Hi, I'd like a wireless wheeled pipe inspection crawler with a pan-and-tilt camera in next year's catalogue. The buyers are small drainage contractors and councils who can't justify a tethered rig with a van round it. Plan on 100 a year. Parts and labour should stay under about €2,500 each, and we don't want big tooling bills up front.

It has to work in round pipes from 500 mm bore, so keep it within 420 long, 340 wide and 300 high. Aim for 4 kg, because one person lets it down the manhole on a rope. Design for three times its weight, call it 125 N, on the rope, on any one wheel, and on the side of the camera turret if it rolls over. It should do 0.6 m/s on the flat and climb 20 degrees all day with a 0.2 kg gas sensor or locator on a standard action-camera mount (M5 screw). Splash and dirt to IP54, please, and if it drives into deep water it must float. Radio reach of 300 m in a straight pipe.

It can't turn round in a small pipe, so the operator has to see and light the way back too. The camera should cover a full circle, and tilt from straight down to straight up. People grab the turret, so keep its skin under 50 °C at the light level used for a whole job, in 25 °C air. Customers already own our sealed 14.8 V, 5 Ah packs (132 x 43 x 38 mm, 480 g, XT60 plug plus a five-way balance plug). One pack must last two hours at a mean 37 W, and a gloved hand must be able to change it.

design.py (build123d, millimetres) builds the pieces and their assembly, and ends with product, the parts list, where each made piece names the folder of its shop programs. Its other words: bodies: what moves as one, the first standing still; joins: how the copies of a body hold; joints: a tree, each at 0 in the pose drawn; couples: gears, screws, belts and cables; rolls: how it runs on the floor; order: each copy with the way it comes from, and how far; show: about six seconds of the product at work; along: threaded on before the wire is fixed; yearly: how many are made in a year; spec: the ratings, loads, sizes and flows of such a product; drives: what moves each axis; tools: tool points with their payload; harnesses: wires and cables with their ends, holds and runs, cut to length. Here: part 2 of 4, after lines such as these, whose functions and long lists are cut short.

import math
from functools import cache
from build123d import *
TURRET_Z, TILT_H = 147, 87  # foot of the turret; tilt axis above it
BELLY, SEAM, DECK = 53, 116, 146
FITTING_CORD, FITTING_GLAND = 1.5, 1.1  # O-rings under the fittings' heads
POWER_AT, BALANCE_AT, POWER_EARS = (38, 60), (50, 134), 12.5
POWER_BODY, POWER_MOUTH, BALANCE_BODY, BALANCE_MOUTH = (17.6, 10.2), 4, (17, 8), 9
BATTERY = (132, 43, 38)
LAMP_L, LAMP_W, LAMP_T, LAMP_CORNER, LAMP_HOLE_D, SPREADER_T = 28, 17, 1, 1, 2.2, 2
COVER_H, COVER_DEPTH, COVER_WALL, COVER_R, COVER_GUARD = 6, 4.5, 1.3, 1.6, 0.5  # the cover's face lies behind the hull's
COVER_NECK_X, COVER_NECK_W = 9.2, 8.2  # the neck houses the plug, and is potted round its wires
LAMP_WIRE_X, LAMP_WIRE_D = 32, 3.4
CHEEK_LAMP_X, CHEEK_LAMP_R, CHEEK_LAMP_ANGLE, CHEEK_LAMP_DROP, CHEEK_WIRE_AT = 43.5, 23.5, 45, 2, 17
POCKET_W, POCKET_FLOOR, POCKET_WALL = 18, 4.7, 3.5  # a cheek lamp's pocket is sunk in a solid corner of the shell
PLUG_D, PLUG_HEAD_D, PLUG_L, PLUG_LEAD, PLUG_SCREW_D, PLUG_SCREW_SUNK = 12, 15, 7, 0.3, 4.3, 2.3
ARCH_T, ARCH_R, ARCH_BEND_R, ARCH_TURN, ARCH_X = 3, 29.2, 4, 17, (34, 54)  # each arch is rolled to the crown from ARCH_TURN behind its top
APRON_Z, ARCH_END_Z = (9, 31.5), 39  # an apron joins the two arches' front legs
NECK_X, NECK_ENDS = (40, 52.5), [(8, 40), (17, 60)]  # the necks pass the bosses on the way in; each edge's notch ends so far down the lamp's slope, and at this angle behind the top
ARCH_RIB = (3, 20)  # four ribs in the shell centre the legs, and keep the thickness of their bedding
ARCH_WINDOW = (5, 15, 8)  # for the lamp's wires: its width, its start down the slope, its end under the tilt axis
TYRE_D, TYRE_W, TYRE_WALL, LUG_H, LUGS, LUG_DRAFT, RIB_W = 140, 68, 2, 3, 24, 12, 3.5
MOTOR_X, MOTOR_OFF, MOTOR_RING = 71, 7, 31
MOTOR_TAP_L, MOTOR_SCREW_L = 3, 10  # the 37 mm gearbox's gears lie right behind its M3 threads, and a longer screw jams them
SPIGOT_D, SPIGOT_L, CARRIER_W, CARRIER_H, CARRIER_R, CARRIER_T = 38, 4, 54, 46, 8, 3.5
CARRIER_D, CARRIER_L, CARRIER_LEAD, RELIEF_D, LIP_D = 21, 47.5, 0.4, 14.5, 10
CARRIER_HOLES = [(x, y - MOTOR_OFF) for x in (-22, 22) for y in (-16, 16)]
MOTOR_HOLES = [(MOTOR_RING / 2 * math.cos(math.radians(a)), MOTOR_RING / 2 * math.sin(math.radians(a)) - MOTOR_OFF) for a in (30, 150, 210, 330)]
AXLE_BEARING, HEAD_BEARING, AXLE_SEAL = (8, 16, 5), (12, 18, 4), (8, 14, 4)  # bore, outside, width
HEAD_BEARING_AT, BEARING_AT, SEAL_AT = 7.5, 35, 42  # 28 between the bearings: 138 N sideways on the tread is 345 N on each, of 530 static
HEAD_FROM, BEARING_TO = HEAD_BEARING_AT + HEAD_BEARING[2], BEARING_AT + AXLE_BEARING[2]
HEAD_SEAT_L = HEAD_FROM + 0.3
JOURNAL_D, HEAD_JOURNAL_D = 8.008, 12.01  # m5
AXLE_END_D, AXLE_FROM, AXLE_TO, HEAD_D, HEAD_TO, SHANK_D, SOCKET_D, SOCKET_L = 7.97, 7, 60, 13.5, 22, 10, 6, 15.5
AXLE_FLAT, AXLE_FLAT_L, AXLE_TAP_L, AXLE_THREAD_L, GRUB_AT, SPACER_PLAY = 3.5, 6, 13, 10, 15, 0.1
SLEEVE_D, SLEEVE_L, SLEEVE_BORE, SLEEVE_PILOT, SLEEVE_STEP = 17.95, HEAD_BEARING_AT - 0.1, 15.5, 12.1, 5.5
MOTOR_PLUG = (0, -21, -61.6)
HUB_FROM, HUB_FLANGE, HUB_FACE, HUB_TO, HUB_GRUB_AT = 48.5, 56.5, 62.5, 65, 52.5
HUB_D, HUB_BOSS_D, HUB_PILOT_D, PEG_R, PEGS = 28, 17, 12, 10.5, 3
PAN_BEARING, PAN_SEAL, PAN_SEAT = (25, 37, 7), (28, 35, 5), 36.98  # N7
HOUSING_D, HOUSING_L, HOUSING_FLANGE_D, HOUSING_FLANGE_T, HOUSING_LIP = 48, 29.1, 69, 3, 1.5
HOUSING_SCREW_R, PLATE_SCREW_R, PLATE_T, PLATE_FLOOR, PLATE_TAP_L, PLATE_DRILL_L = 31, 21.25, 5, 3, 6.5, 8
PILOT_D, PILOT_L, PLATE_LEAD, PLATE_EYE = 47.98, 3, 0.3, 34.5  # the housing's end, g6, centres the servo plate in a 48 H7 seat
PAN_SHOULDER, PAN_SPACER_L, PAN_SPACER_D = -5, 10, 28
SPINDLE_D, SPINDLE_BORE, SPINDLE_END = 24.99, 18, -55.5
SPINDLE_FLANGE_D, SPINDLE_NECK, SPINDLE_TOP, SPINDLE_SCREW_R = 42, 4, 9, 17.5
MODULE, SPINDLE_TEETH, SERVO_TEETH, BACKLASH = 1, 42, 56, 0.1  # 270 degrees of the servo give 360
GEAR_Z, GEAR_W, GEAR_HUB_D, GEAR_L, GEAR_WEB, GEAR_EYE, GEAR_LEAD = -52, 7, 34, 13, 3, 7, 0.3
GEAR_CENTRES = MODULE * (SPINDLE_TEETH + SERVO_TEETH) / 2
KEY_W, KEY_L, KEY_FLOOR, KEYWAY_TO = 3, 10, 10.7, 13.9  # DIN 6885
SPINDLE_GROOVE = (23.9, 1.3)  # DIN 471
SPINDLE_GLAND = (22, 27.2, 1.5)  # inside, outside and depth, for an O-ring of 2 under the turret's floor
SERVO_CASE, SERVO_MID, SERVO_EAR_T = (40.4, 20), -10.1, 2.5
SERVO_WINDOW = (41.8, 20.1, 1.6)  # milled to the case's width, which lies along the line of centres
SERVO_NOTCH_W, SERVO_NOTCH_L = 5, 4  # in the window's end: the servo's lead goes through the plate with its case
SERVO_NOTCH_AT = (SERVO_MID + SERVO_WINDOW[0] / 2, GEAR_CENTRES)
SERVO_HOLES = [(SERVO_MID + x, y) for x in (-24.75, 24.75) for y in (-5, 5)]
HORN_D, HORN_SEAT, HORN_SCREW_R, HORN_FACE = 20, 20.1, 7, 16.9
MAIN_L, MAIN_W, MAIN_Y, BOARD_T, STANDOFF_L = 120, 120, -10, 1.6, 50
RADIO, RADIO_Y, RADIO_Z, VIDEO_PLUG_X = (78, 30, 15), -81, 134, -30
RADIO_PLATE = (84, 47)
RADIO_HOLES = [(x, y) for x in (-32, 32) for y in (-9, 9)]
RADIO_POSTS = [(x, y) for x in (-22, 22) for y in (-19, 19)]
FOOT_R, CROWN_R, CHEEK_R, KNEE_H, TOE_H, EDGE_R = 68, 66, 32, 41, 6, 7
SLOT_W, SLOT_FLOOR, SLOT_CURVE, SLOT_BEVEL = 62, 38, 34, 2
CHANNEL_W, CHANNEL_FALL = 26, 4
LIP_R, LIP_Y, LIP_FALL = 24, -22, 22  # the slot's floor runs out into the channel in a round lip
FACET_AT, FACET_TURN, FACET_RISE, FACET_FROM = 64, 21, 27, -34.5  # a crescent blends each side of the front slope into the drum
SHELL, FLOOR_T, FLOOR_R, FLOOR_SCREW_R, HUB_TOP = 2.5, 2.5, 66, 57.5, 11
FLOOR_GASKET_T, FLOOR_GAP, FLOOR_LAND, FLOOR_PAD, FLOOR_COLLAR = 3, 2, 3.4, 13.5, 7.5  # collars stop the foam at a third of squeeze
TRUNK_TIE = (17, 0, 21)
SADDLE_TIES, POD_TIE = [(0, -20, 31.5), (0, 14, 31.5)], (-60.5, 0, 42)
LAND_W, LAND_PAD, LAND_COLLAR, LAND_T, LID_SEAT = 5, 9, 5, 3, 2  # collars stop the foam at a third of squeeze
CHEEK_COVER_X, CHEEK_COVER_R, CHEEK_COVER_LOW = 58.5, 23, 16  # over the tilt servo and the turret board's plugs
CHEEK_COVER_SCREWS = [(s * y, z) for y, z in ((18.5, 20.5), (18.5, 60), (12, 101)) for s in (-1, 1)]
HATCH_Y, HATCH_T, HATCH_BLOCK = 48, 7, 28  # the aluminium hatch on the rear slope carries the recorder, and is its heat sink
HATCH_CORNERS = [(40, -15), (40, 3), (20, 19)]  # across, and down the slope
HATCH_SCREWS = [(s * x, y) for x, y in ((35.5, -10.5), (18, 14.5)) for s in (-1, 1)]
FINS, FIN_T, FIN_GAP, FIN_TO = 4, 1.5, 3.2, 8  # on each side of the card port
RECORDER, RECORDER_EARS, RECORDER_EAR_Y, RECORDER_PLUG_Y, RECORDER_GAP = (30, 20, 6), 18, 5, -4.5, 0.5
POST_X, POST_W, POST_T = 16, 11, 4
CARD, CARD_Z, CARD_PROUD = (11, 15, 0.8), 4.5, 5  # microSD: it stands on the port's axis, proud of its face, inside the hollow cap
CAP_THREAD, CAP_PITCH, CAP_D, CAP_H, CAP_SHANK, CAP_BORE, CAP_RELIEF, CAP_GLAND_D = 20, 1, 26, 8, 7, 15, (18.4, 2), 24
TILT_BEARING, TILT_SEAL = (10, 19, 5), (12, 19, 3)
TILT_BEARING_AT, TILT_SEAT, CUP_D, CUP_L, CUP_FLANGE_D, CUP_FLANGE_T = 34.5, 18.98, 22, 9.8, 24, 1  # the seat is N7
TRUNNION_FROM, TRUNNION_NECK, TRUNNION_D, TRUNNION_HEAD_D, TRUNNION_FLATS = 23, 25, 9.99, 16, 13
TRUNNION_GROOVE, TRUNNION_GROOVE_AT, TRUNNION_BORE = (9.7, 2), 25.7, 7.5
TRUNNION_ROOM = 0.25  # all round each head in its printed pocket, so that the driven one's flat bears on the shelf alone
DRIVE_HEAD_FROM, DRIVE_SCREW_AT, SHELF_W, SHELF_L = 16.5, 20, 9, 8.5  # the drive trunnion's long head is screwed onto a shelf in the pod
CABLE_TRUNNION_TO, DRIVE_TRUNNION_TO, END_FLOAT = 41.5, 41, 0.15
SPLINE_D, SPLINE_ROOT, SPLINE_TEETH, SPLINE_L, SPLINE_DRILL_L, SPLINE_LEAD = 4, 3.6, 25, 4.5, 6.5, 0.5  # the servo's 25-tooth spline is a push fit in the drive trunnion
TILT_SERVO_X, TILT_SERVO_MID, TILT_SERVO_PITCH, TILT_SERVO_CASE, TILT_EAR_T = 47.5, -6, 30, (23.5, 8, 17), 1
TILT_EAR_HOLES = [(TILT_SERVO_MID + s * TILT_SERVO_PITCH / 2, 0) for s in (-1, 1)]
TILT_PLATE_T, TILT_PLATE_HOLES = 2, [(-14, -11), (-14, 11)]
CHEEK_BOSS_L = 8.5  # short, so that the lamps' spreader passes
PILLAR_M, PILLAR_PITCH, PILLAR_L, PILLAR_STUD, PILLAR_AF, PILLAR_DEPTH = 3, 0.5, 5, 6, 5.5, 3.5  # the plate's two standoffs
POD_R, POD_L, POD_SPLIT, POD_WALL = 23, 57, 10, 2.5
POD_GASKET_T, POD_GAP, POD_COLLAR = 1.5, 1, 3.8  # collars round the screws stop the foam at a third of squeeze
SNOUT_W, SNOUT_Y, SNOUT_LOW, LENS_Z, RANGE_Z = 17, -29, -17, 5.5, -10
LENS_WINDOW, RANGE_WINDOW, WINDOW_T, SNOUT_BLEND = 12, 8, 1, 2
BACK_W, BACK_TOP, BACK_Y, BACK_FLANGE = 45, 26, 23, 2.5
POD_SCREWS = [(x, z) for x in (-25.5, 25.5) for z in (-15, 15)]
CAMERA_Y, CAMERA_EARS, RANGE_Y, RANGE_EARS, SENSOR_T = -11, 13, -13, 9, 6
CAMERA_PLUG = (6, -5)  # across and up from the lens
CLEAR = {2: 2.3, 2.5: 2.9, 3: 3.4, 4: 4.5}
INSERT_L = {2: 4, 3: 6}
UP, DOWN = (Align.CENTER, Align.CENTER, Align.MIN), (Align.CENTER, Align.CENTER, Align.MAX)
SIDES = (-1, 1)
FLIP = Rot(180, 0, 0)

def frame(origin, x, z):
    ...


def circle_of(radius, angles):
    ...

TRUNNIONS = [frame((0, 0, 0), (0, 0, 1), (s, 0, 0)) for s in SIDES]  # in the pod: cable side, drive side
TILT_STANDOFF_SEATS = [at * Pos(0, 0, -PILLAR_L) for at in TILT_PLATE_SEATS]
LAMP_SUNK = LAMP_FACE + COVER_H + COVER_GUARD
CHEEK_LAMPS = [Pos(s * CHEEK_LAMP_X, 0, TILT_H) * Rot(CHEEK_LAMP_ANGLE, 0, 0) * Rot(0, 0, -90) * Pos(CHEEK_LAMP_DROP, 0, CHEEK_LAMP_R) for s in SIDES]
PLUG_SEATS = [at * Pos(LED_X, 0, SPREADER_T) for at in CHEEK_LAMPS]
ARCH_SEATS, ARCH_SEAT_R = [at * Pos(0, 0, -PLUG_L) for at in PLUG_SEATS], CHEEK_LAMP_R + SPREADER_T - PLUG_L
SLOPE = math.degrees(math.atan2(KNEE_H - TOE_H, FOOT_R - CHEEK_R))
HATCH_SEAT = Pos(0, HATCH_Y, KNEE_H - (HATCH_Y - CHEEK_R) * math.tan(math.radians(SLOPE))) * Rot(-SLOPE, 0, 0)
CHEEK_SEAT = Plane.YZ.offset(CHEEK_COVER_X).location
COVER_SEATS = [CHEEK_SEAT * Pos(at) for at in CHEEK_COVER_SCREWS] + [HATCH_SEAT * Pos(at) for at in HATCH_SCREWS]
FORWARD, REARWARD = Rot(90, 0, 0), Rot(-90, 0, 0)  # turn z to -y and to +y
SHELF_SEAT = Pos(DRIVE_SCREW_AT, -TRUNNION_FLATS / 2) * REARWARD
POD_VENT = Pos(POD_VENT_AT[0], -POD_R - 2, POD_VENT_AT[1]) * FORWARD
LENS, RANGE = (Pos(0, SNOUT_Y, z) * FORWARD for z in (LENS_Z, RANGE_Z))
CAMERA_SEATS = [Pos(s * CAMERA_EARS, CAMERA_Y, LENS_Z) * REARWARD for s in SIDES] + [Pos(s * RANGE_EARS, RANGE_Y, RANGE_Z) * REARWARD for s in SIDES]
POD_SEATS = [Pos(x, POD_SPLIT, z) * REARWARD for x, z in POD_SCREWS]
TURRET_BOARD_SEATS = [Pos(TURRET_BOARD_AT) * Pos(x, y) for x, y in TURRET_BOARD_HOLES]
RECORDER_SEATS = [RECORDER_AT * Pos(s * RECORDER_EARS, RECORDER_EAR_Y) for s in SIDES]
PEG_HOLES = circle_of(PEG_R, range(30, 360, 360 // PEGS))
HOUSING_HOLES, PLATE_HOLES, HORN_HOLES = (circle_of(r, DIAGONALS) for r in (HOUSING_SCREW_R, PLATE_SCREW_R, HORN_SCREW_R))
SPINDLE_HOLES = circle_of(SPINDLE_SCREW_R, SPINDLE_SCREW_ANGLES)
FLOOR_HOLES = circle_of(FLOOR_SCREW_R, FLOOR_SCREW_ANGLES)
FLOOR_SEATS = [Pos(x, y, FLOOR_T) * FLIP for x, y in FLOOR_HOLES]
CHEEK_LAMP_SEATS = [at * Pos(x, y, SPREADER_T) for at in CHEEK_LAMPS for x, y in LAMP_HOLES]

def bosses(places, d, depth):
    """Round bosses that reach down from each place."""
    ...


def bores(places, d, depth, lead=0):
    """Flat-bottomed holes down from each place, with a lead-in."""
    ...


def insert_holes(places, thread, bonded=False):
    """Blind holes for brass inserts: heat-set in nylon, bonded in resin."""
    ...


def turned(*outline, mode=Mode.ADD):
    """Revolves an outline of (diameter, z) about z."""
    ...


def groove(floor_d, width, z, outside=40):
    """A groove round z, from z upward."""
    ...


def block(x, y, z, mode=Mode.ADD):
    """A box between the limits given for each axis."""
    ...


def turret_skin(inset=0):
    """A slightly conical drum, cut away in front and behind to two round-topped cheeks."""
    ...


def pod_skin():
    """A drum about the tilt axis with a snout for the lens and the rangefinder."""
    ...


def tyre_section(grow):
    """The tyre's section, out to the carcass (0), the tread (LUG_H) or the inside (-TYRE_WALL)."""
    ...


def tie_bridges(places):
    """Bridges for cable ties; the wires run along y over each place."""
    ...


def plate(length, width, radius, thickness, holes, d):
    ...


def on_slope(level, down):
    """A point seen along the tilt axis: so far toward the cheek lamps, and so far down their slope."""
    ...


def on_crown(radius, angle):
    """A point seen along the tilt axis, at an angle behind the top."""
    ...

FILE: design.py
def arch_line(inset=0):
    """An arch's outside or inside from the apron's foot: the corners below and above the lamp, both ends of the crown, and the rear leg's end."""
    r, seat, peak = ARCH_R - inset, ARCH_SEAT_R - inset, CHEEK_LAMP_ANGLE + ARCH_TURN
    run = lambda angle: (r - seat * math.cos(math.radians(angle))) / math.sin(math.radians(angle))
    return [Vector(-r, APRON_Z[0] - TILT_H), on_slope(seat, run(90 - CHEEK_LAMP_ANGLE)), on_slope(seat, -run(peak)),
            on_crown(r, ARCH_TURN), Vector(r, 0), Vector(r, ARCH_END_Z - TILT_H)]


def arch_gap():
    """The U that the turret's slot takes out of the spreader, seen from the front."""
    with BuildSketch() as gap:
        with Locations((0, APRON_Z[1] + ARCH_X[0])):
            Circle(ARCH_X[0])
            Rectangle(2 * ARCH_X[0], TILT_H, align=(Align.CENTER, Align.MIN))
    return gap.sketch


def make_cheek_lamp_spreader():
    """Lines the front, crown and back of both cheeks, bedded in heat-conducting silicone."""
    with BuildPart() as spreader:
        with BuildSketch(Plane.YZ.shift_origin((0, 0, TILT_H))):
            with BuildLine():
                for inset in (0, ARCH_T):
                    *front, back, tail = arch_line(inset)
                    FilletPolyline(*front, radius=ARCH_BEND_R + ARCH_T - inset)
                    RadiusArc(front[-1], back, ARCH_R - inset)
                    Line(back, tail)
                for k in (0, -1):
                    Line(arch_line()[k], arch_line(ARCH_T)[k])
            make_face()
        extrude(amount=ARCH_X[1], both=True)
        extrude(Plane.XZ * arch_gap(), CHEEK_R, both=True, mode=Mode.SUBTRACT)
        for side in SIDES:
            for edge, neck, (down, angle) in zip(ARCH_X, NECK_X, NECK_ENDS):
                with BuildSketch(frame((side * edge, 0, TILT_H), (0, 1, 0), (1, 0, 0))):
                    Polygon((0, 0), on_crown(TILT_H, angle), on_slope(TILT_H, down), on_slope(0, down), align=None)
                extrude(amount=abs(neck - edge), both=True, mode=Mode.SUBTRACT)
            width, down, under = ARCH_WINDOW
            with BuildSketch(frame((side * CHEEK_LAMP_X, 0, TILT_H), (0, 1, 0), (1, 0, 0))):
                Polygon((0, -under), on_slope(ARCH_SEAT_R / 2, down), on_slope(CHEEK_R, down), (-CHEEK_R, -under), align=None)
            extrude(amount=width / 2, both=True, mode=Mode.SUBTRACT)
        bores(ARCH_SEATS, 2, ARCH_T)
    return spreader.part


PLUG_OUTLINE = [(PLUG_D - 2 * PLUG_LEAD, -PLUG_L), (PLUG_D, PLUG_LEAD - PLUG_L), (PLUG_D, -SPREADER_T), (PLUG_HEAD_D, -SPREADER_T), (PLUG_HEAD_D, 0)]


def make_lamp_heat_plug():
    """Bonded into the pocket's floor; the lamp board, bonded over it, seals it a second time."""
    with BuildPart() as plug:
        turned(*PLUG_OUTLINE, (0, 0), (0, -PLUG_L))
        CounterBoreHole(CLEAR[2] / 2, PLUG_SCREW_D / 2, PLUG_SCREW_SUNK)
    return plug.part


def make_radio_spreader():
    return plate(*RADIO_PLATE, 4, SPREADER_T, RADIO_HOLES + RADIO_POSTS, CLEAR[3])


def cover_outline(inset=0):
    """The lamp cover's outside, or the room within it, which is open at the neck's end."""
    with BuildSketch() as outline:
        with Locations((inset - LAMP_L / 2, 0)):
            Rectangle(LAMP_L / 2 + COVER_NECK_X - 2 * inset, LAMP_W - 2 * inset, align=(Align.MIN, Align.CENTER))
            Rectangle(LAMP_L + inset, COVER_NECK_W - 2 * inset, align=(Align.MIN, Align.CENTER))
        fillet([v for v in outline.vertices() if v.X < COVER_NECK_X + 1], COVER_R)
    return outline.sketch


def make_lamp_cover():
    """Bonded over all the board's parts and its plug."""
    with BuildPart() as cover:
        extrude(cover_outline(), COVER_H)
        extrude(cover_outline(COVER_WALL), COVER_DEPTH, mode=Mode.SUBTRACT)
    return cover.part


# ================================================================ Wheel drive

def drill_point(d):
    return d / 2 * math.tan(math.radians(31))


def make_bearing_carrier():
    d, seal = AXLE_BEARING[1], AXLE_SEAL[1]
    with BuildPart() as carrier:
        with Locations((0, -MOTOR_OFF)):
            Cylinder(SPIGOT_D / 2, SPIGOT_L, align=UP)
        chamfer(carrier.edges().group_by(Axis.Z)[0], CARRIER_LEAD)
        with BuildSketch(Plane.XY.offset(SPIGOT_L)):
            with Locations((0, -MOTOR_OFF)):
                RectangleRounded(CARRIER_W, CARRIER_H, CARRIER_R)
        extrude(amount=CARRIER_T)
        Cylinder(CARRIER_D / 2, CARRIER_L, align=UP)
        chamfer(carrier.edges().group_by(Axis.Z)[-1], CARRIER_LEAD)
        bores([FLIP], HEAD_BEARING[1], HEAD_SEAT_L, CARRIER_LEAD)
        bores([Pos(0, 0, HEAD_SEAT_L) * FLIP], d, BEARING_TO - HEAD_SEAT_L, CARRIER_LEAD)
        bores([FLIP], RELIEF_D, SEAL_AT)
        bores([FLIP], seal, SEAL_AT + AXLE_SEAL[2])
        Hole(LIP_D / 2)
        bores([(x, y, SPIGOT_L + CARRIER_T) for x, y in CARRIER_HOLES + MOTOR_HOLES], CLEAR[3], SPIGOT_L + CARRIER_T)
    return carrier.part


def cross_hole(z, d, reach):
    """A hole from +y to the axis."""
    bores([Pos(0, reach, z) * REARWARD], d, reach)


AXLE_OUTLINE = [(AXLE_END_D - 1, AXLE_TO), (AXLE_END_D, AXLE_TO - 1.2), (AXLE_END_D, BEARING_TO + 1), (JOURNAL_D, BEARING_TO), (JOURNAL_D, BEARING_AT),
                (SHANK_D, BEARING_AT), (SHANK_D, HEAD_TO + 3), (HEAD_D, HEAD_TO)]
AXLE_HEAD = [(HEAD_JOURNAL_D - 0.6, AXLE_FROM), (HEAD_JOURNAL_D, HEAD_BEARING_AT), (HEAD_JOURNAL_D, HEAD_FROM), (HEAD_D, HEAD_FROM)]


def make_stub_axle():
    floor, tap = AXLE_FROM + SOCKET_L, AXLE_TO - AXLE_TAP_L
    with BuildPart() as axle:
        turned(*AXLE_OUTLINE, *AXLE_HEAD[::-1], (SOCKET_D + 0.8, AXLE_FROM), (SOCKET_D, AXLE_FROM + 0.4), (SOCKET_D, floor), (0, floor + drill_point(SOCKET_D)),
               (0, tap - drill_point(3.3)), (3.3, tap), (3.3, AXLE_TO - AXLE_THREAD_L), (4, AXLE_TO - AXLE_THREAD_L), (4, AXLE_TO))
        cross_hole(GRUB_AT, 4, HEAD_D)
        block((-5, 5), (AXLE_FLAT, 5), (HUB_GRUB_AT - AXLE_FLAT_L / 2, HUB_GRUB_AT + AXLE_FLAT_L / 2), Mode.SUBTRACT)
    return axle.part


def ring(bore, outside, length):
    with BuildPart() as piece:
        Cylinder(outside / 2, length, align=UP)
        Hole(bore / 2)
    return piece.part


SLEEVE_OUTSIDE = [(SLEEVE_D - 0.6, SLEEVE_L), (SLEEVE_D, SLEEVE_L - 0.3), (SLEEVE_D, 0)]
SLEEVE_INSIDE = [(SLEEVE_BORE, SLEEVE_L), (SLEEVE_BORE, SLEEVE_STEP), (SLEEVE_PILOT, SLEEVE_STEP), (SLEEVE_PILOT, 0)]


def make_bearing_sleeve():
    """Centres the gearbox by its boss and holds the axle with its two bearings against the carrier's shoulder."""
    with BuildPart() as sleeve:
        turned(*SLEEVE_OUTSIDE[::-1], *SLEEVE_INSIDE)
    return sleeve.part


HUB_BACK = [(HUB_BOSS_D - 1, HUB_FROM), (HUB_BOSS_D, HUB_FROM + 0.5), (HUB_BOSS_D, HUB_FLANGE), (HUB_D, HUB_FLANGE)]
HUB_FRONT = [(HUB_PILOT_D - 1, HUB_TO), (HUB_PILOT_D, HUB_TO - 0.5), (HUB_PILOT_D, HUB_FACE), (HUB_D, HUB_FACE)]
HUB_BORE = [(AXLE_BEARING[0] + 0.8, HUB_FROM), (AXLE_BEARING[0], HUB_FROM + 0.4), (AXLE_BEARING[0], AXLE_TO)]


def make_drive_hub():
    with BuildPart() as hub:
        turned(*HUB_BACK, *HUB_FRONT[::-1], (CLEAR[4], HUB_TO), (CLEAR[4], AXLE_TO), *HUB_BORE[::-1])
        cross_hole(HUB_GRUB_AT, 4, HUB_BOSS_D)
        bores([(x, y, HUB_FACE) for x, y in PEG_HOLES], 3, HUB_FACE - HUB_FLANGE)
    return hub.part


# ================================================================ Pan unit

HOUSING_OUTSIDE = [(PILOT_D - 1, -HOUSING_L), (PILOT_D, 0.5 - HOUSING_L), (PILOT_D, PILOT_L - HOUSING_L), (HOUSING_D, PILOT_L + 1 - HOUSING_L), (HOUSING_D, 0), (HOUSING_FLANGE_D, 0)]
HOUSING_BORE = [(PAN_BEARING[1] + 1, -HOUSING_L), (PAN_SEAT, 0.5 - HOUSING_L), (PAN_SEAT, PAN_SHOULDER), (PAN_SEAL[1], PAN_SHOULDER),
                (PAN_SEAL[1], HOUSING_LIP), (PAN_SEAL[0] + 2, HOUSING_LIP), (PAN_SEAL[0] + 2, HOUSING_FLANGE_T)]


def make_pan_housing():
    with BuildPart() as housing:
        turned(*HOUSING_BORE, (HOUSING_FLANGE_D, HOUSING_FLANGE_T), *HOUSING_OUTSIDE[::-1])
        bores([(x, y, HOUSING_FLANGE_T) for x, y in HOUSING_HOLES], CLEAR[3], HOUSING_FLANGE_T)
        bores([Pos(x, y, -HOUSING_L) * FLIP for x, y in PLATE_HOLES], 2.5, PLATE_TAP_L)
        bores([Pos(x, y, -HOUSING_L) * FLIP for x, y in PLATE_HOLES], 2.05, PLATE_DRILL_L)
    return housing.part


SPINDLE_OUTLINE = [(SPINDLE_D - 0.8, SPINDLE_END), (SPINDLE_D, SPINDLE_END + 0.4), (SPINDLE_D, PAN_SHOULDER), (PAN_SEAL[0] - 0.8, PAN_SHOULDER), (PAN_SEAL[0], PAN_SHOULDER + 1),
                   (PAN_SEAL[0], SPINDLE_NECK), (SPINDLE_FLANGE_D, SPINDLE_NECK)]
SPINDLE_RIM = [(SPINDLE_FLANGE_D, SPINDLE_TOP - 0.5), (SPINDLE_FLANGE_D - 1, SPINDLE_TOP)]
SPINDLE_INSIDE = [(SPINDLE_BORE + 2, SPINDLE_TOP), (SPINDLE_BORE, SPINDLE_TOP - 1), (SPINDLE_BORE, SPINDLE_END + 1), (SPINDLE_BORE + 2, SPINDLE_END)]


def make_pan_spindle():
    with BuildPart() as spindle:
        turned(*SPINDLE_OUTLINE, *SPINDLE_RIM, *SPINDLE_INSIDE)
        groove(SPINDLE_GLAND[0], SPINDLE_GLAND[2], SPINDLE_TOP - SPINDLE_GLAND[2], SPINDLE_GLAND[1])
        groove(*SPINDLE_GROOVE, GEAR_Z - SPINDLE_GROOVE[1])
        with BuildSketch(Plane.YZ.offset(KEY_FLOOR)):
            with Locations((0, GEAR_Z + GEAR_L / 2)):
                SlotOverall(KEY_L, KEY_W, rotation=90)
        extrude(amount=KEY_W, mode=Mode.SUBTRACT)
        bores([(x, y, SPINDLE_TOP) for x, y in SPINDLE_HOLES], 3, SPINDLE_TOP - SPINDLE_NECK)
    return spindle.part


def make_pan_spacer():
    return ring(PAN_BEARING[0] + SPACER_PLAY, PAN_SPACER_D, PAN_SPACER_L)


def gear_outline(teeth):
    """Involute teeth of 20 degrees; the first stands on +x."""
    pitch, pressure = MODULE * teeth / 2, math.radians(20)
    involute = lambda r: math.tan(a := math.acos(pitch * math.cos(pressure) / r)) - a
    half = lambda r: (math.pi * MODULE / 2 - BACKLASH) / (2 * pitch) + involute(pitch) - involute(r)
    at = lambda r, k, side: (r * math.cos(a := 2 * math.pi * k / teeth + side * half(r)), r * math.sin(a))
    root, tip = pitch - 1.25 * MODULE, pitch + MODULE
    with BuildSketch() as outline:
        with BuildLine():
            for k in range(teeth):
                ThreePointArc(at(root, k, -1), at(pitch, k, -1), at(tip, k, -1))
                RadiusArc(at(tip, k, -1), at(tip, k, 1), -tip)
                ThreePointArc(at(tip, k, 1), at(pitch, k, 1), at(root, k, 1))
                Line(at(root, k, 1), at(root, k + 1, -1))
        make_face()
    return outline.sketch


def make_spindle_gear():
    with BuildPart() as gear:
        extrude(gear_outline(SPINDLE_TEETH), GEAR_W)
        Cylinder(GEAR_HUB_D / 2, GEAR_L, align=UP)
        bores([(0, 0, GEAR_L)], PAN_BEARING[0], GEAR_L, GEAR_LEAD)
        block((0, KEYWAY_TO), (-KEY_W / 2, KEY_W / 2), (0, GEAR_L), Mode.SUBTRACT)
    return gear.part


def make_servo_gear():
    with BuildPart() as gear:
        extrude(gear_outline(SERVO_TEETH), GEAR_W)
        bores([(0, 0, GEAR_W)], HORN_SEAT, GEAR_W - GEAR_WEB, GEAR_LEAD)
        Hole(GEAR_EYE / 2)
        bores([(x, y, GEAR_WEB) for x, y in HORN_HOLES], CLEAR[3], GEAR_WEB)
    return gear.part


def servo_plate_outline():
    with BuildSketch() as outline:
        Circle(HOUSING_D / 2 + 2)
        Rectangle(36, GEAR_CENTRES, align=(Align.CENTER, Align.MIN))
        with Locations((SERVO_MID, GEAR_CENTRES)):
            Rectangle(64, 30)
        fillet([v for v in outline.vertices() if v.Y > 1], 1.5)
        Circle(PLATE_EYE / 2, mode=Mode.SUBTRACT)
    return outline.sketch


def make_servo_plate():
    """Holds the pan bearings in. Seat and window are cut in one set-up, and keep the gears' centres within 0.15, or their backlash between 0.09 and 0.31."""
    with BuildPart() as flat:
        extrude(servo_plate_outline(), PLATE_T)
        bores([(0, 0, PLATE_T)], HOUSING_D, PLATE_T - PLATE_FLOOR, PLATE_LEAD)
        with BuildSketch():
            with Locations((SERVO_MID, GEAR_CENTRES)):
                RectangleRounded(*SERVO_WINDOW)
            with Locations(SERVO_NOTCH_AT):
                SlotOverall(2 * SERVO_NOTCH_L, SERVO_NOTCH_W)
        extrude(amount=PLATE_T, mode=Mode.SUBTRACT)
        bores([(x, y, PLATE_FLOOR) for x, y in PLATE_HOLES], CLEAR[2.5], PLATE_FLOOR)
        bores([(x, GEAR_CENTRES + y, PLATE_T) for x, y in SERVO_HOLES], 3, PLATE_T)
    return flat.part


# ================================================================ Turret

def cheek_cover_outline(inset=0):
    with BuildSketch() as outline:
        with Locations((0, TILT_H)):
            Circle(CHEEK_COVER_R - inset)
            Rectangle(2 * (CHEEK_COVER_R - inset), TILT_H - CHEEK_COVER_LOW - inset, align=(Align.CENTER, Align.MAX))
        fillet(outline.vertices().group_by(Axis.Y)[0], max(4 - inset, 1))
    return outline.sketch


def hatch_outline(inset=0):
    with BuildSketch() as outline:
        Polygon(*HATCH_CORNERS, *[(-x, y) for x, y in HATCH_CORNERS[::-1]], align=None)
        if inset:
            offset(amount=-inset, kind=Kind.INTERSECTION)
        fillet(outline.vertices(), 4)
    return outline.sketch


def opening(outline, screws):
    """What the sealing land and the pads round its screws leave open."""
    with BuildSketch() as free:
        add(outline(LAND_W))
        with Locations(*screws):
            Circle(LAND_PAD / 2, mode=Mode.SUBTRACT)
    return free.sketch


def land_gasket(outline, screws):
    with BuildPart() as gasket:
        extrude(outline(0.3), POD_GASKET_T)
        extrude(opening(outline, screws), POD_GASKET_T, mode=Mode.SUBTRACT)
        bores([(x, y, POD_GASKET_T) for x, y in screws], LAND_COLLAR, POD_GASKET_T)
    return gasket.part


def make_cheek_gasket():
    return land_gasket(cheek_cover_outline, CHEEK_COVER_SCREWS)


def make_hatch_gasket():
    return land_gasket(hatch_outline, HATCH_SCREWS)


def make_cheek_cover():
    seats = [at * Pos(0, 0, POD_GAP + LID_SEAT) for at in COVER_SEATS[:len(CHEEK_COVER_SCREWS)]]
    with BuildPart() as hollow:
        extrude(CHEEK_SEAT * opening(cheek_cover_outline, CHEEK_COVER_SCREWS), FOOT_R - CHEEK_COVER_X)
        add(turret_skin(SHELL), mode=Mode.INTERSECT)
    with BuildPart() as cover:
        extrude(CHEEK_SEAT * Pos(0, 0, POD_GAP) * cheek_cover_outline(0.3), FOOT_R - CHEEK_COVER_X)
        add(turret_skin(), mode=Mode.INTERSECT)
        add(hollow.part, mode=Mode.SUBTRACT)
        bores(seats, CLEAR[2], LID_SEAT)
        bores([at * FLIP for at in seats], 4.3, 8)
    return cover.part


def make_recorder_hatch():
    """The recorder lies on two posts, with heat paste; 45 cm2 of the hatch are in the open, which holds its 2 W to 35 K."""
    top, half = HATCH_CORNERS[0][1], HATCH_BLOCK / 2
    with BuildPart() as hatch:
        extrude(hatch_outline(), LID_SEAT)
        block((-half, half), (top, half), (0, HATCH_T))
        for side in SIDES:
            for k in range(1, FINS + 1):
                outer = half + k * (FIN_GAP + FIN_T)
                block((side * outer, side * (outer - FIN_T)), (top, FIN_TO), (0, HATCH_T))
            with Locations((side * POST_X, -CARD_Z - POST_T / 2)):
                Box(POST_W, POST_T, RECORDER[1], align=DOWN)
        bores([(0, 0, HATCH_T)], CAP_THREAD, HATCH_T)
        bores([(0, 0, HATCH_T)], CAP_GLAND_D, FITTING_GLAND)
        bores([(x, y, LID_SEAT) for x, y in HATCH_SCREWS], CLEAR[2], LID_SEAT)
        bores(RECORDER_SEATS, 2, POST_T)
    return hatch.part


CAP_OUTLINE = [(CAP_THREAD - 1.6, -CAP_SHANK), (CAP_THREAD, 0.8 - CAP_SHANK), (CAP_THREAD, 0), (CAP_D, 0)]
CAP_CROWN, CAP_ROOM = [(CAP_D - 2, CAP_H), (CAP_D, CAP_H - 1)], CARD_PROUD + 0.8

def make_card_cap():
    """Knurled, and hollow over the card, which it keeps from working out."""
    with BuildPart() as cap:
        turned((0, CAP_ROOM), (CAP_BORE, CAP_ROOM), (CAP_BORE, -CAP_SHANK), *CAP_OUTLINE, *CAP_CROWN[::-1], (0, CAP_H))
        groove(*CAP_RELIEF, -CAP_RELIEF[1])
    return cap.part


def front_blends(inset=0):
    """What the slot's lip and the two crescents take off the turret's skin."""
    with BuildPart() as blends:
        with Locations(*[Rot(0, 0, s * FACET_TURN) * Rot(90 - FACET_RISE, 0, 0) * Pos(0, 0, FACET_AT - inset) for s in SIDES]):
            Box(2 * FOOT_R, 2 * FOOT_R, 2 * EDGE_R, align=UP)
        split(bisect_by=Plane.XZ.offset(-FACET_FROM - inset))
        with Locations(Pos(0, LIP_Y, SLOT_FLOOR) * Rot(90 + LIP_FALL, 0, 0) * Pos(0, LIP_R)):
            Cylinder(LIP_R + inset, 2 * LIP_R, rotation=(0, 0, 90))
    return blends.part


def make_yoke():
    bearings = [Pos(0, 0, TILT_H) * at * Pos(0, 0, SLOT_W / 2) * FLIP for at in TRUNNIONS]
    chin = Pos(0, 5 - FOOT_R, TOE_H + 5 * math.tan(math.radians(SLOPE))) * Rot(SLOPE - CHANNEL_FALL, 0, 0)
    ledge = 2 * (FLOOR_R - FLOOR_LAND)
    lamp_wires = [at * Pos(CHEEK_WIRE_AT, 0) for at in CHEEK_LAMPS]
    with BuildPart() as fittings:  # bosses and pads inside the shell
        turned((ledge, FLOOR_T), (2 * FOOT_R, FLOOR_T), (2 * FOOT_R, FLOOR_T + 5), (ledge, FLOOR_T + 5))
        bosses(FLOOR_SEATS, FLOOR_PAD, 9)
        bosses(bearings, CUP_D + 5, CHEEK_BOSS_L)
        bosses(TILT_STANDOFF_SEATS, 8.5, CHEEK_BOSS_L)
        extrude(CHEEK_SEAT * Pos(0, 0, -LAND_T) * cheek_cover_outline(-SHELL), FOOT_R)
        bosses(COVER_SEATS, 7, 5.5)
        with Locations(*[at * Pos(0, 0, -POCKET_FLOOR) for at in CHEEK_LAMPS]):
            Box(2 * CHEEK_R, POCKET_W + 2 * POCKET_WALL, CHEEK_R, align=UP)
        with Locations(*[Pos(s * CHEEK_LAMP_X, 0, (KNEE_H + TILT_H) / 2) * turn * Pos(0, 0, ARCH_R + 0.1) for s in SIDES for turn in (FORWARD, REARWARD)]):
            Box(*ARCH_RIB, SHELL, align=UP)
        with Locations(chin * Pos(0, 22)):
            Box(CHANNEL_W + 6, 44, 2 * SHELL)
        add(turret_skin(1), mode=Mode.INTERSECT)
    with BuildPart() as hollow:
        add(turret_skin(SHELL))
        add(front_blends(SHELL), mode=Mode.SUBTRACT)
    with BuildPart() as yoke:
        add(turret_skin())
        slot = [f for f in yoke.faces() if f.bounding_box().min.Z > SLOT_FLOOR - 1 and max(f.bounding_box().max.X, -f.bounding_box().min.X) < SLOT_W / 2 + 0.1]
        chamfer([e for f in slot for e in f.edges() if abs(e.center().Y) > 1 or e.center().Z > TILT_H], SLOT_BEVEL)
        add(hollow.part, mode=Mode.SUBTRACT)
        add(fittings.part)
        with BuildSketch(chin * FORWARD):  # a channel down the chin clears the downward view
            Polygon((4 - CHANNEL_W / 2, 0), (CHANNEL_W / 2 - 4, 0), (CHANNEL_W / 2 + 4, 5), (-CHANNEL_W / 2 - 4, 5), align=None)
        extrude(amount=-46, mode=Mode.SUBTRACT)
        add(front_blends(), mode=Mode.SUBTRACT)
        tie_bridges([frame(at, (0, 1, 0), (0, 0, -1)) for at in SADDLE_TIES] + [frame(POD_TIE, (0, 1, 0), (1, 0, 0))])
        Cylinder(FLOOR_R + 0.4, FLOOR_T, align=UP, mode=Mode.SUBTRACT)
        with BuildSketch(Plane.XY.offset(FLOOR_T)):  # room for the floor's gasket
            Circle(FLOOR_R + 0.4)
            with Locations(*FLOOR_HOLES):
                Circle(FLOOR_COLLAR / 2, mode=Mode.SUBTRACT)
        extrude(amount=FLOOR_GAP, mode=Mode.SUBTRACT)
        bores(bearings, CUP_D + 0.3, CUP_L)
        bores(bearings, CUP_FLANGE_D + 0.4, CUP_FLANGE_T)
        extrude(CHEEK_SEAT * cheek_cover_outline(), FOOT_R, mode=Mode.SUBTRACT)
        extrude(CHEEK_SEAT * opening(cheek_cover_outline, CHEEK_COVER_SCREWS), -LAND_T, mode=Mode.SUBTRACT)
        extrude(HATCH_SEAT * opening(hatch_outline, HATCH_SCREWS), -2 * LAND_T, mode=Mode.SUBTRACT)
        bosses([at * Pos(0, 0, POD_GAP) for at in COVER_SEATS], LAND_COLLAR, POD_GAP)
        with Locations(*CHEEK_LAMPS):
            with Locations((0, 0, SPREADER_T)):
                Box(2 * CHEEK_R, POCKET_W, LAMP_SUNK, align=UP, mode=Mode.SUBTRACT)
            with Locations((LAMP_L / 2 + 0.5, 0)):  # a step for the wires' bend and their potting
                Box(LAMP_L, POCKET_W, LAMP_SUNK, align=(Align.MIN, Align.CENTER, Align.MIN), mode=Mode.SUBTRACT)
        bores(lamp_wires, LAMP_WIRE_D, POCKET_FLOOR)
        bores(PLUG_SEATS, PLUG_D + 0.3, PLUG_L)
        bores(PLUG_SEATS, PLUG_HEAD_D + 0.3, SPREADER_T)
        insert_holes(CHEEK_LAMP_SEATS + [at * Pos(0, 0, POD_GAP) for at in COVER_SEATS], 2)
        insert_holes(FLOOR_SEATS + TILT_STANDOFF_SEATS, 3)
    return yoke.part


def make_turret_floor():
    """Closes the turret, sits on the spindle and carries the turret board."""
    dome, pilot, seat = HOUSING_FLANGE_D + 3, SPINDLE_FLANGE_D + 0.3, DECK + SPINDLE_TOP - TURRET_Z
    rim = 2 * FLOOR_R
    with BuildPart() as floor:
        turned((dome, 0), (rim, 0), (rim, FLOOR_T), (2 * FLOOR_SCREW_R - FLOOR_PAD - 1, FLOOR_T),
               (dome + 5, 7.5), (pilot + 6, 7.5), (pilot + 6, HUB_TOP), (SPINDLE_BORE + 3, HUB_TOP), (SPINDLE_BORE, HUB_TOP - 1.5), (SPINDLE_BORE, seat),
               (pilot, seat), (pilot, 5.5), (pilot + 1, 5), (dome, 5))
        for at in TURRET_BOARD_SEATS:
            bosses([at], 7, at.position.Z - 1)
        block((TRUNK_TIE[0] - 4, TRUNK_TIE[0] + 4), (-2.5, 2.5), (HUB_TOP - 1, TRUNK_TIE[2]))
        tie_bridges([Pos(TRUNK_TIE) * Rot(0, 0, 90)])
        insert_holes(TURRET_BOARD_SEATS, 2)
        bores([(x, y, HUB_TOP) for x, y in SPINDLE_HOLES], CLEAR[3], HUB_TOP - seat)
        bores([at * Pos(0, 0, FLOOR_T) for at in FLOOR_SEATS], CLEAR[3], FLOOR_T, 1.66)  # countersunk for ISO 10642
    return floor.part


def make_floor_gasket():
    with BuildPart() as gasket:
        with BuildSketch():
            Circle(FLOOR_R)
            Circle(FLOOR_R - FLOOR_LAND, mode=Mode.SUBTRACT)
            with Locations(*FLOOR_HOLES):
                Circle(FLOOR_PAD / 2)
                Circle(FLOOR_COLLAR / 2, mode=Mode.SUBTRACT)
        extrude(amount=FLOOR_GASKET_T)
    return gasket.part


CUP_SHOULDER = TILT_BEARING_AT + TILT_BEARING[2] - SLOT_W / 2
CUP_OUTSIDE = [(CUP_FLANGE_D, 0), (CUP_FLANGE_D, CUP_FLANGE_T), (CUP_D, CUP_FLANGE_T), (CUP_D, CUP_L)]
CUP_INSIDE = [(TILT_SEAT + 0.8, 0), (TILT_SEAT, 0.4), (TILT_SEAT, CUP_SHOULDER), (TILT_BEARING[1] - 3, CUP_SHOULDER), (TILT_BEARING[1] - 3, CUP_L)]


def make_bearing_cup():
    """The two are bonded into the cheeks on one mandrel, so that they lie in line."""
    with BuildPart() as cup:
        turned(*CUP_OUTSIDE, *CUP_INSIDE[::-1])
    return cup.part


def trunnion_outline(start, end):
    neck, shoulder = TILT_SEAL[0], TILT_BEARING_AT - END_FLOAT
    return [(TRUNNION_D - 0.6, end), (TRUNNION_D, end - 0.3), (TRUNNION_D, shoulder), (neck - 0.6, shoulder), (neck, shoulder - 0.7),
            (neck, TRUNNION_NECK), (TRUNNION_HEAD_D, TRUNNION_NECK), (TRUNNION_HEAD_D, start)]


def trunnion(start, end):
    turned(*trunnion_outline(start, end), (0, start), (0, end))
    groove(*TRUNNION_GROOVE, TRUNNION_GROOVE_AT)
    Box(2 * TRUNNION_HEAD_D, TRUNNION_FLATS, 2 * end + 2, mode=Mode.INTERSECT)


def make_cable_trunnion():
    with BuildPart() as piece:
        trunnion(TRUNNION_FROM, CABLE_TRUNNION_TO)
        bores([(0, 0, CABLE_TRUNNION_TO), Pos(0, 0, TRUNNION_FROM) * FLIP], TRUNNION_BORE, CABLE_TRUNNION_TO - TRUNNION_FROM, 0.4)
    return piece.part


SPLINE = [circle_of((SPLINE_D, SPLINE_ROOT)[k % 2] / 2, [180 * k / SPLINE_TEETH])[0] for k in range(2 * SPLINE_TEETH)]


def make_drive_trunnion():
    """One screw draws its head's flat onto the pod's shelf, so that it drives without play, and comes out again when a seal or bearing is due."""
    with BuildPart() as piece:
        trunnion(DRIVE_HEAD_FROM, DRIVE_TRUNNION_TO)
        bores([Pos(0, TRUNNION_FLATS / 2, DRIVE_SCREW_AT) * REARWARD], CLEAR[3], TRUNNION_FLATS)
        with BuildSketch(Plane.XY.offset(DRIVE_TRUNNION_TO)):
            Polygon(*SPLINE, align=None)
        extrude(amount=-SPLINE_L, mode=Mode.SUBTRACT)
        bores([(0, 0, DRIVE_TRUNNION_TO)], SPLINE_ROOT, SPLINE_DRILL_L, SPLINE_LEAD)
    return piece.part


def make_tilt_servo_plate():
    """The spline centres the servo on the trunnion before the plate is screwed down; its wide holes give 0.5 each way."""
    with BuildPart() as flat:
        with BuildSketch() as outline:
            with Locations((TILT_SERVO_MID, 0)):
                Rectangle(TILT_SERVO_PITCH + 7, 15)
            with Locations((TILT_PLATE_HOLES[1][0], 0)):
                Rectangle(11, 2 * TILT_PLATE_HOLES[1][1] + 10)
            fillet(outline.vertices(), 2)
            with Locations((TILT_SERVO_MID, 0)):
                RectangleRounded(TILT_SERVO_CASE[0] + 0.5, TILT_SERVO_CASE[1] + 0.5, 0.5, mode=Mode.SUBTRACT)
        extrude(amount=TILT_PLATE_T)
        bores([(x, y, TILT_PLATE_T) for x, y in TILT_EAR_HOLES], 2, TILT_PLATE_T)
        bores([(x, y, TILT_PLATE_T) for x, y in TILT_PLATE_HOLES], 4, TILT_PLATE_T)
    return flat.part


# ================================================================ Camera pod

def make_pod_front():
    room = POD_R - POD_WALL
    with BuildPart() as hollow:
        with BuildSketch(Plane.YZ):
            Circle(room)
            Rectangle(POD_R, 2 * room, align=(Align.MIN, Align.CENTER))
        extrude(amount=TRUNNION_FROM, both=True)
        bores(CAMERA_SEATS, 6.5, POD_R)
        bores(POD_SEATS, 7, 7)
    with BuildPart() as pod:
        add(pod_skin())
        add(hollow.part, mode=Mode.SUBTRACT)
        with BuildSketch(*[at * Pos(0, 0, TRUNNION_FROM - 1) for at in TRUNNIONS]):  # pockets that key the trunnions' heads
            Circle(TRUNNION_HEAD_D / 2 + TRUNNION_ROOM)
            Rectangle(2 * TRUNNION_HEAD_D, TRUNNION_FLATS + 2 * TRUNNION_ROOM, mode=Mode.INTERSECT)
        extrude(amount=TRUNNION_NECK - TRUNNION_FROM + 1, mode=Mode.SUBTRACT)
        with BuildSketch() as shelf:
            with Locations((DRIVE_HEAD_FROM - 0.5, -TRUNNION_FLATS / 2)):
                Rectangle(TRUNNION_NECK - DRIVE_HEAD_FROM + 1, SHELF_L, align=(Align.MIN, Align.MAX))
            chamfer(shelf.vertices().sort_by_distance((0, 0))[0], 0.5)
        extrude(amount=SHELF_W / 2, both=True)
        insert_holes([SHELF_SEAT], 3, bonded=True)
        bores([at * Pos(0, 0, TRUNNION_NECK) * FLIP for at in TRUNNIONS], TILT_SEAL[0] + 0.1, 5, 0.4)
        for at, window in ((LENS, LENS_WINDOW), (RANGE, RANGE_WINDOW)):
            bores([at], window + 0.3, WINDOW_T)
            bores([at], window - 2, 2 * WINDOW_T)
            bores([at * Pos(0, 0, -2 * WINDOW_T)], window + 0.4, 14)
        bores([POD_VENT], 5.1, 3)
        bores([POD_VENT], 2.5, 8)
        insert_holes(CAMERA_SEATS + POD_SEATS, 2, bonded=True)
    return pod.part


def pod_land():
    """The face between the pod's halves."""
    with BuildSketch() as land:
        RectangleRounded(POD_L, 2 * POD_R, 3)
        RectangleRounded(2 * TRUNNION_FROM + 0.6, 2 * (POD_R - 3), 1, mode=Mode.SUBTRACT)
        with Locations(*POD_SCREWS):
            Circle(POD_COLLAR / 2 + 1.5)
            Circle(POD_COLLAR / 2, mode=Mode.SUBTRACT)
        RectangleRounded(POD_L, 2 * POD_R, 3, mode=Mode.INTERSECT)
    return land.sketch


def make_pod_gasket():
    with BuildPart() as gasket:
        extrude(pod_land(), POD_GASKET_T)
    return gasket.part


def make_pod_back():
    face = POD_SPLIT + POD_GAP
    with BuildPart() as back:
        block((-BACK_W / 2, BACK_W / 2), (face, BACK_Y), (1 - POD_R, BACK_TOP))
        fillet(back.edges().filter_by_position(Axis.Y, face + 1, BACK_Y), 2)
        with BuildSketch(Plane.XZ.offset(-face)):
            RectangleRounded(POD_L, 2 * POD_R, 3)
        extrude(amount=-BACK_FLANGE)
        block((2 - BACK_W / 2, BACK_W / 2 - 2), (face, BACK_Y - 2), (3 - POD_R, POD_R - 3), Mode.SUBTRACT)
        for side, tip in zip(SIDES, (-3, TRUNNION_FLATS / 2 + 0.5)):  # tines locate the back, and the long pair locks the cable trunnion in
            for up in SIDES:
                block((side * (BACK_W / 2 - 2), side * (TRUNNION_FROM - 0.1)), (tip, face + 1), (up * 5, up * 10))
        chamfer(back.edges().group_by(Axis.Y)[0], 0.6)
        bosses([at * Pos(0, 0, POD_GAP) for at in POD_SEATS], POD_COLLAR, POD_GAP)
        bores([at * FLIP for at in POD_SEATS], CLEAR[2], POD_GAP + BACK_FLANGE)
    return back.part


# ================================================================ Standard parts

def hex_socket(across, z, depth):
    with BuildSketch(Plane.XY.offset(z)) as socket:
        RegularPolygon(across / 2, 6, major_radius=False)
    extrude(socket.sketch, -depth, mode=Mode.SUBTRACT)


def shank(d, length):
    return [(0, -length), (0.76 * d, -length), (d, 0.12 * d - length)]


@cache
def cap_screw(d, length):
    """ISO 4762"""
    head, key = {2: (3.8, 1.5), 2.5: (4.5, 2), 3: (5.5, 2.5), 4: (7, 3)}[d]
    with BuildPart() as screw:
        turned(*shank(d, length), (d, 0), (head, 0), (head, 0.9 * d), (head - 0.17 * d, d), (0, d))
        hex_socket(key, d, 0.55 * d)
    return screw.part


@cache
def button_screw(d, length):
    """ISO 7380"""
    head, high, key = {3: (5.7, 1.65, 2), 4: (7.6, 2.2, 2.5)}[d]
    with BuildPart() as screw:
        turned(*shank(d, length), (d, 0), (head, 0), (head, high), (0, high))
        fillet(screw.edges().group_by(Axis.Z)[-1], 0.85 * high)
        hex_socket(key, high, 0.6 * high)
    return screw.part


@cache
def sunk_screw(length):
    """ISO 10642 M3"""
    with BuildPart() as screw:
        turned(*shank(3, length), (3, -1.86), (6.72, 0), (0, 0))
        hex_socket(2, 0, 1.3)
    return screw.part


@cache
def set_screw(length):
    """ISO 4026 M4"""
    with BuildPart() as screw:
        turned(*shank(4, length), (4, 0), (0, 0))
        hex_socket(2, 0, 1.5)
    return screw.part


@cache
def insert(d):
    with BuildPart() as piece:
        Cylinder((d + 1) / 2, INSERT_L[d], align=DOWN)
        Hole(d / 2)
    return piece.part


@cache
def nut(d, across, high):
    with BuildPart() as piece:
        with BuildSketch():
            RegularPolygon(across / 2, 6, major_radius=False)
            Circle(d / 2, mode=Mode.SUBTRACT)
        extrude(amount=high)
    return piece.part


@cache
def lock_nut():
    """ISO 10511 M4"""
    with BuildPart() as piece:
        add(nut(4, 7, 3.2))
        turned((4, 3.2), (6.6, 3.2), (6.6, 4.5), (5.6, 5), (4, 5))
    return piece.part


@cache
def o_ring(bore, cord):
    with BuildPart() as piece:
        Torus((bore + cord) / 2, cord / 2)
    return piece.part


@cache
def inner_ring(bore, outside, width):
    return ring(bore, bore + 0.32 * (outside - bore), width)


@cache
def outer_ring(bore, outside, width):
    """With the balls, behind their two seals."""
    inner, race = bore + 0.38 * (outside - bore), bore + 0.7 * (outside - bore)
    with BuildPart() as piece:
        turned((inner, 0.2), (race, 0.2), (race, 0), (outside - 0.4, 0), (outside, 0.2), (outside, width - 0.2), (outside - 0.4, width), (race, width), (race, width - 0.2), (inner, width - 0.2))
    return piece.part


@cache
def lip_seal(shaft, outside, width):
    """Its lip faces +z, toward the water; its rubber jacket is 0.25 over the bore, as ISO 6194 has it."""
    at = lambda across, along: (shaft + across * (outside + 0.25 - shaft), along * width)
    with BuildPart() as seal:
        turned(at(0.25, 0), at(0.93, 0), at(1, 0.1), at(1, 1), at(0.72, 1), at(0.72, 0.3), at(0.42, 0.3), at(0.42, 0.92), at(0.25, 0.92), at(-0.02, 0.74), at(-0.02, 0.66), at(0.22, 0.3))
    return seal.part


@cache
def circlip(groove_d, thick, lug, width):
    """DIN 471"""
    inner = groove_d / 2
    with BuildPart() as clip:
        with BuildSketch():
            with Locations((0, 0.2 * width)):
                Circle(inner + 0.8 * width)
            Rectangle(2.2 * lug, inner + lug, align=(Align.CENTER, Align.MAX))
            Circle(inner + lug, mode=Mode.INTERSECT)
            Circle(inner, mode=Mode.SUBTRACT)
            Rectangle(0.6 * lug, 2 * groove_d, align=(Align.CENTER, Align.MAX), mode=Mode.SUBTRACT)
            with Locations(*[(s * 0.7 * lug, -inner - 0.42 * lug) for s in SIDES]):
                Circle(0.19 * lug, mode=Mode.SUBTRACT)
        extrude(amount=thick)
    return clip.part


def make_key():
    with BuildPart() as key:
        with BuildSketch(Plane.YZ):
            SlotOverall(KEY_L, KEY_W, rotation=90)
        extrude(amount=KEY_W)
    return key.part


@cache
def make_standoff():
    with BuildPart() as standoff:
        with BuildSketch():
            RegularPolygon(2.75, 6, major_radius=False)
        extrude(amount=STANDOFF_L)
        Cylinder(1.5, 6, align=DOWN)
        bores([(0, 0, STANDOFF_L)], 3, 8)
    return standoff.part


def make_tilt_plate_standoff():
    with BuildPart() as standoff:
        Cylinder(0.59 * PILLAR_AF, PILLAR_L, align=UP)
        chamfer(standoff.edges().filter_by(GeomType.CIRCLE), 0.08 * PILLAR_AF)  # turned ends, which cut the hexagon's corners
        with BuildSketch():
            RegularPolygon(PILLAR_AF / 2, 6, major_radius=False, rotation=30)
        extrude(amount=PILLAR_L, mode=Mode.INTERSECT)
        with Locations((0, 0, PILLAR_L)):
            Cylinder(PILLAR_M / 2, PILLAR_DEPTH, align=DOWN, mode=Mode.SUBTRACT)  # female thread, at its major diameter
        Cylinder(PILLAR_M / 2 - 0.65 * PILLAR_PITCH, 1.5 * PILLAR_PITCH, align=DOWN)  # undercut
        with Locations((0, 0, -1.5 * PILLAR_PITCH)):
            Cylinder(PILLAR_M / 2, PILLAR_STUD - 1.5 * PILLAR_PITCH, align=DOWN)  # stud
        chamfer(standoff.edges().group_by(Axis.Z)[0], 0.6 * PILLAR_PITCH)
    return standoff.part


@cache
def make_thumb_screw():
    with BuildPart() as screw:
        turned(*shank(3, 8), (3, 0), (6, 0), (6, 5), (12, 5), (12, 7.5), (0, 7.5))
        bores([(x, y, 7.5) for x, y in circle_of(6.1, range(10, 360, 20))], 0.9, 2.5)
    return screw.part


# ================================================================ Bought units

@cache
def make_gear_motor():
    """37 mm spur gear motor with a Hall encoder on its tail."""
    with BuildPart() as motor:
        for d, z, length in ((37, 0, 24), (34.5, -24, 30.8), (10, -54.8, 2.5), (32.5, -57.3, 1.6), (14, -57.3, 10.5)):
            bosses([(0, -MOTOR_OFF, z)], d, length)
        block((-8, 8), (-MOTOR_OFF - 8, MOTOR_PLUG[1]), (-58, MOTOR_PLUG[2] - 2.8))
        block((-7, 7), (MOTOR_PLUG[1] + 4.6, MOTOR_PLUG[1]), (MOTOR_PLUG[2] - 2.3, MOTOR_PLUG[2] + 2.3), Mode.SUBTRACT)
        Cylinder(6, 6, align=UP)
        bores([(0, 0, 6)], 6.06, 12)
        bores(MOTOR_HOLES, 3, MOTOR_TAP_L)
    return motor.part


@cache
def make_motor_shaft():
    with BuildPart() as shaft:
        turned((0, -5.9), (5.98, -5.9), (5.98, 20.5), (5, 21), (0, 21))
        block((-3, 3), (2.5, 4), (9, 21), Mode.SUBTRACT)
    return shaft.part


@cache
def make_tyre_foam():
    with BuildPart() as foam:
        revolve(tyre_section(-TYRE_WALL), Axis.Z)
    return foam.part


def make_pan_servo():
    with BuildPart() as servo:
        with Locations((SERVO_MID, 0, 10)):
            Box(*SERVO_CASE, 36.7, align=DOWN)
        fillet(servo.edges().filter_by(Axis.Z), 1)
        with Locations((SERVO_MID, 0)):
            Box(54.5, SERVO_CASE[1] - 1, SERVO_EAR_T, align=UP)
        bosses([(0, 0, 11.6)], 13, 2)
        bores([(0, 0, 11.6)], 6.1, 2)
        bores([(x, y, SERVO_EAR_T) for x, y in SERVO_HOLES], 4.4, SERVO_EAR_T)
    return servo.part


def make_pan_servo_output():
    """The output shaft with its aluminium disc horn and the horn's screw."""
    with BuildPart() as output:
        turned((0, 9.7), (5.9, 9.7), (5.9, 12.1), (9, 12.1), (9, HORN_FACE - 3), (HORN_D, HORN_FACE - 3), (HORN_D, HORN_FACE), (5.5, HORN_FACE), (5.5, HORN_FACE + 1.6), (0, HORN_FACE + 1.6))
        bores([(x, y, HORN_FACE) for x, y in HORN_HOLES], 3, 3)
    return output.part


def make_tilt_servo():
    with BuildPart() as servo:
        with Locations((TILT_SERVO_MID, 0, 5.5)):
            Box(*TILT_SERVO_CASE, align=DOWN)
        fillet(servo.edges().filter_by(Axis.Z), 0.5)
        with Locations((TILT_SERVO_MID, 0)):
            Box(TILT_SERVO_PITCH + 4.5, 6.5, TILT_EAR_T, align=UP)
        bores([(x, y, TILT_EAR_T) for x, y in TILT_EAR_HOLES], 2.2, TILT_EAR_T)
        bores([(0, 0, 5.5)], 4.1, 2.5)
    return servo.part


def make_tilt_servo_output():
    """The splined output shaft."""
    with BuildPart() as output:
        bosses([(0, 0, 6)], SPLINE_D + 0.04, 2.9)
        with BuildSketch(Plane.XY.offset(6)):
            Polygon(*SPLINE, align=None)
        extrude(amount=4)
    return output.part


def make_battery():
    with BuildPart() as pack:
        Box(*BATTERY, align=UP)
        fillet(pack.edges(), 2.5)
    return pack.part


def make_radio():
    with BuildPart() as radio:
        Box(*RADIO, align=DOWN)
        fillet(radio.edges().filter_by(Axis.Z), 2)
        bores(RADIO_HOLES, 3, 5)
        for x, width in ((0, 6.4), (VIDEO_PLUG_X, 7.7)):  # JST GH 4 for supply and control, GH 5 for Ethernet
            with Locations((x, RADIO[1] / 2, -RADIO[2] / 2)):
                Box(width, 6.2, 4.4, mode=Mode.SUBTRACT)
        with Locations(Pos(0, 0, -RADIO[2] / 2) * Rot(0, 90, 0)):
            Cylinder(1, RADIO[0] + 2.4)  # a U.FL socket at each end
    return radio.part


CARD_MOUTH = RECORDER[1] / 2 + RECORDER_GAP + HATCH_T


def make_recorder():
    with BuildPart() as recorder:
        Box(*RECORDER, align=UP)
        with Locations((0, RECORDER_EAR_Y)):
            Box(2 * RECORDER_EARS + 5, 6, 1, align=UP)
        bores([(s * RECORDER_EARS, RECORDER_EAR_Y, 1) for s in SIDES], 2.2, 1)
        with Locations((-RECORDER[0] / 2, RECORDER_PLUG_Y, RECORDER[2] / 2)):
            Box(6.2, 8.9, 4.4, mode=Mode.SUBTRACT)  # JST GH 6 socket
        with Locations(Pos(RECORDER[0] / 2, RECORDER_PLUG_Y, RECORDER[2] / 2) * Rot(0, 90, 0)):
            Cylinder(1, 2.4)  # U.FL socket
        with Locations((0, CARD_MOUTH, CARD_Z)):  # the card's holder
            Box(CARD[0] + 2, CARD_MOUTH, 2.4, align=(Align.CENTER, Align.MAX, Align.CENTER))
            Box(CARD[0] + 0.1, 2 * (CARD[1] - CARD_PROUD), CARD[2] + 0.05, mode=Mode.SUBTRACT)
    return recorder.part


def make_memory_card():
    with BuildPart() as card:
        Box(*CARD, align=(Align.CENTER, Align.MAX, Align.CENTER))
        fillet(card.edges().filter_by(Axis.Z), 0.8)
    return card.part


def sensor(width, height, ears, barrel, length, coax=False):
    """A sensor block with two ears, a lens barrel toward -z and a U.FL or JST SH 4 socket in its back."""
    with BuildPart() as unit:
        Box(width, height, SENSOR_T, align=UP)
        Box(2 * ears + 5, 6, 1, align=UP)
        Cylinder(barrel / 2, length, align=DOWN)
        bores([Pos(0, 0, -length) * FLIP], barrel / 2, 1.5, 1)
        bores([(s * ears, 0, 1) for s in SIDES], 2.2, 1)
        with Locations((0, 0, SENSOR_T)):
            if coax:
                with Locations((CAMERA_PLUG[0], -CAMERA_PLUG[1])):
                    Cylinder(1, 2.4)
            else:
                Box(3, 5.2, 5.2, mode=Mode.SUBTRACT)
    return unit.part


def make_camera():
    return sensor(19, 19, CAMERA_EARS, LENS_WINDOW, CAMERA_Y - SNOUT_Y - 2.3, coax=True)


def make_rangefinder():
    return sensor(12, 10, RANGE_EARS, RANGE_WINDOW, RANGE_Y - SNOUT_Y - 2.3)


def disc(d, thickness):
    with BuildPart() as piece:
        Cylinder(d / 2, thickness, align=DOWN)
    return piece.part


def make_power_socket():
    """XT60 panel socket."""
    with BuildPart() as socket:
        with BuildSketch():
            RectangleRounded(2 * POWER_EARS + 6, 14, 4)
        extrude(amount=2)
        with Locations((0, 0, POWER_MOUTH)):
            Box(*POWER_BODY, 12, align=DOWN)
            Box(15.7, 8.4, 8.2, align=DOWN, mode=Mode.SUBTRACT)
        bosses([(s * 3.6, 0, POWER_MOUTH - 0.5) for s in SIDES], 3.5, 15.5)
        bores([(s * POWER_EARS, 0, 2) for s in SIDES], CLEAR[2], 2)
    return socket.part
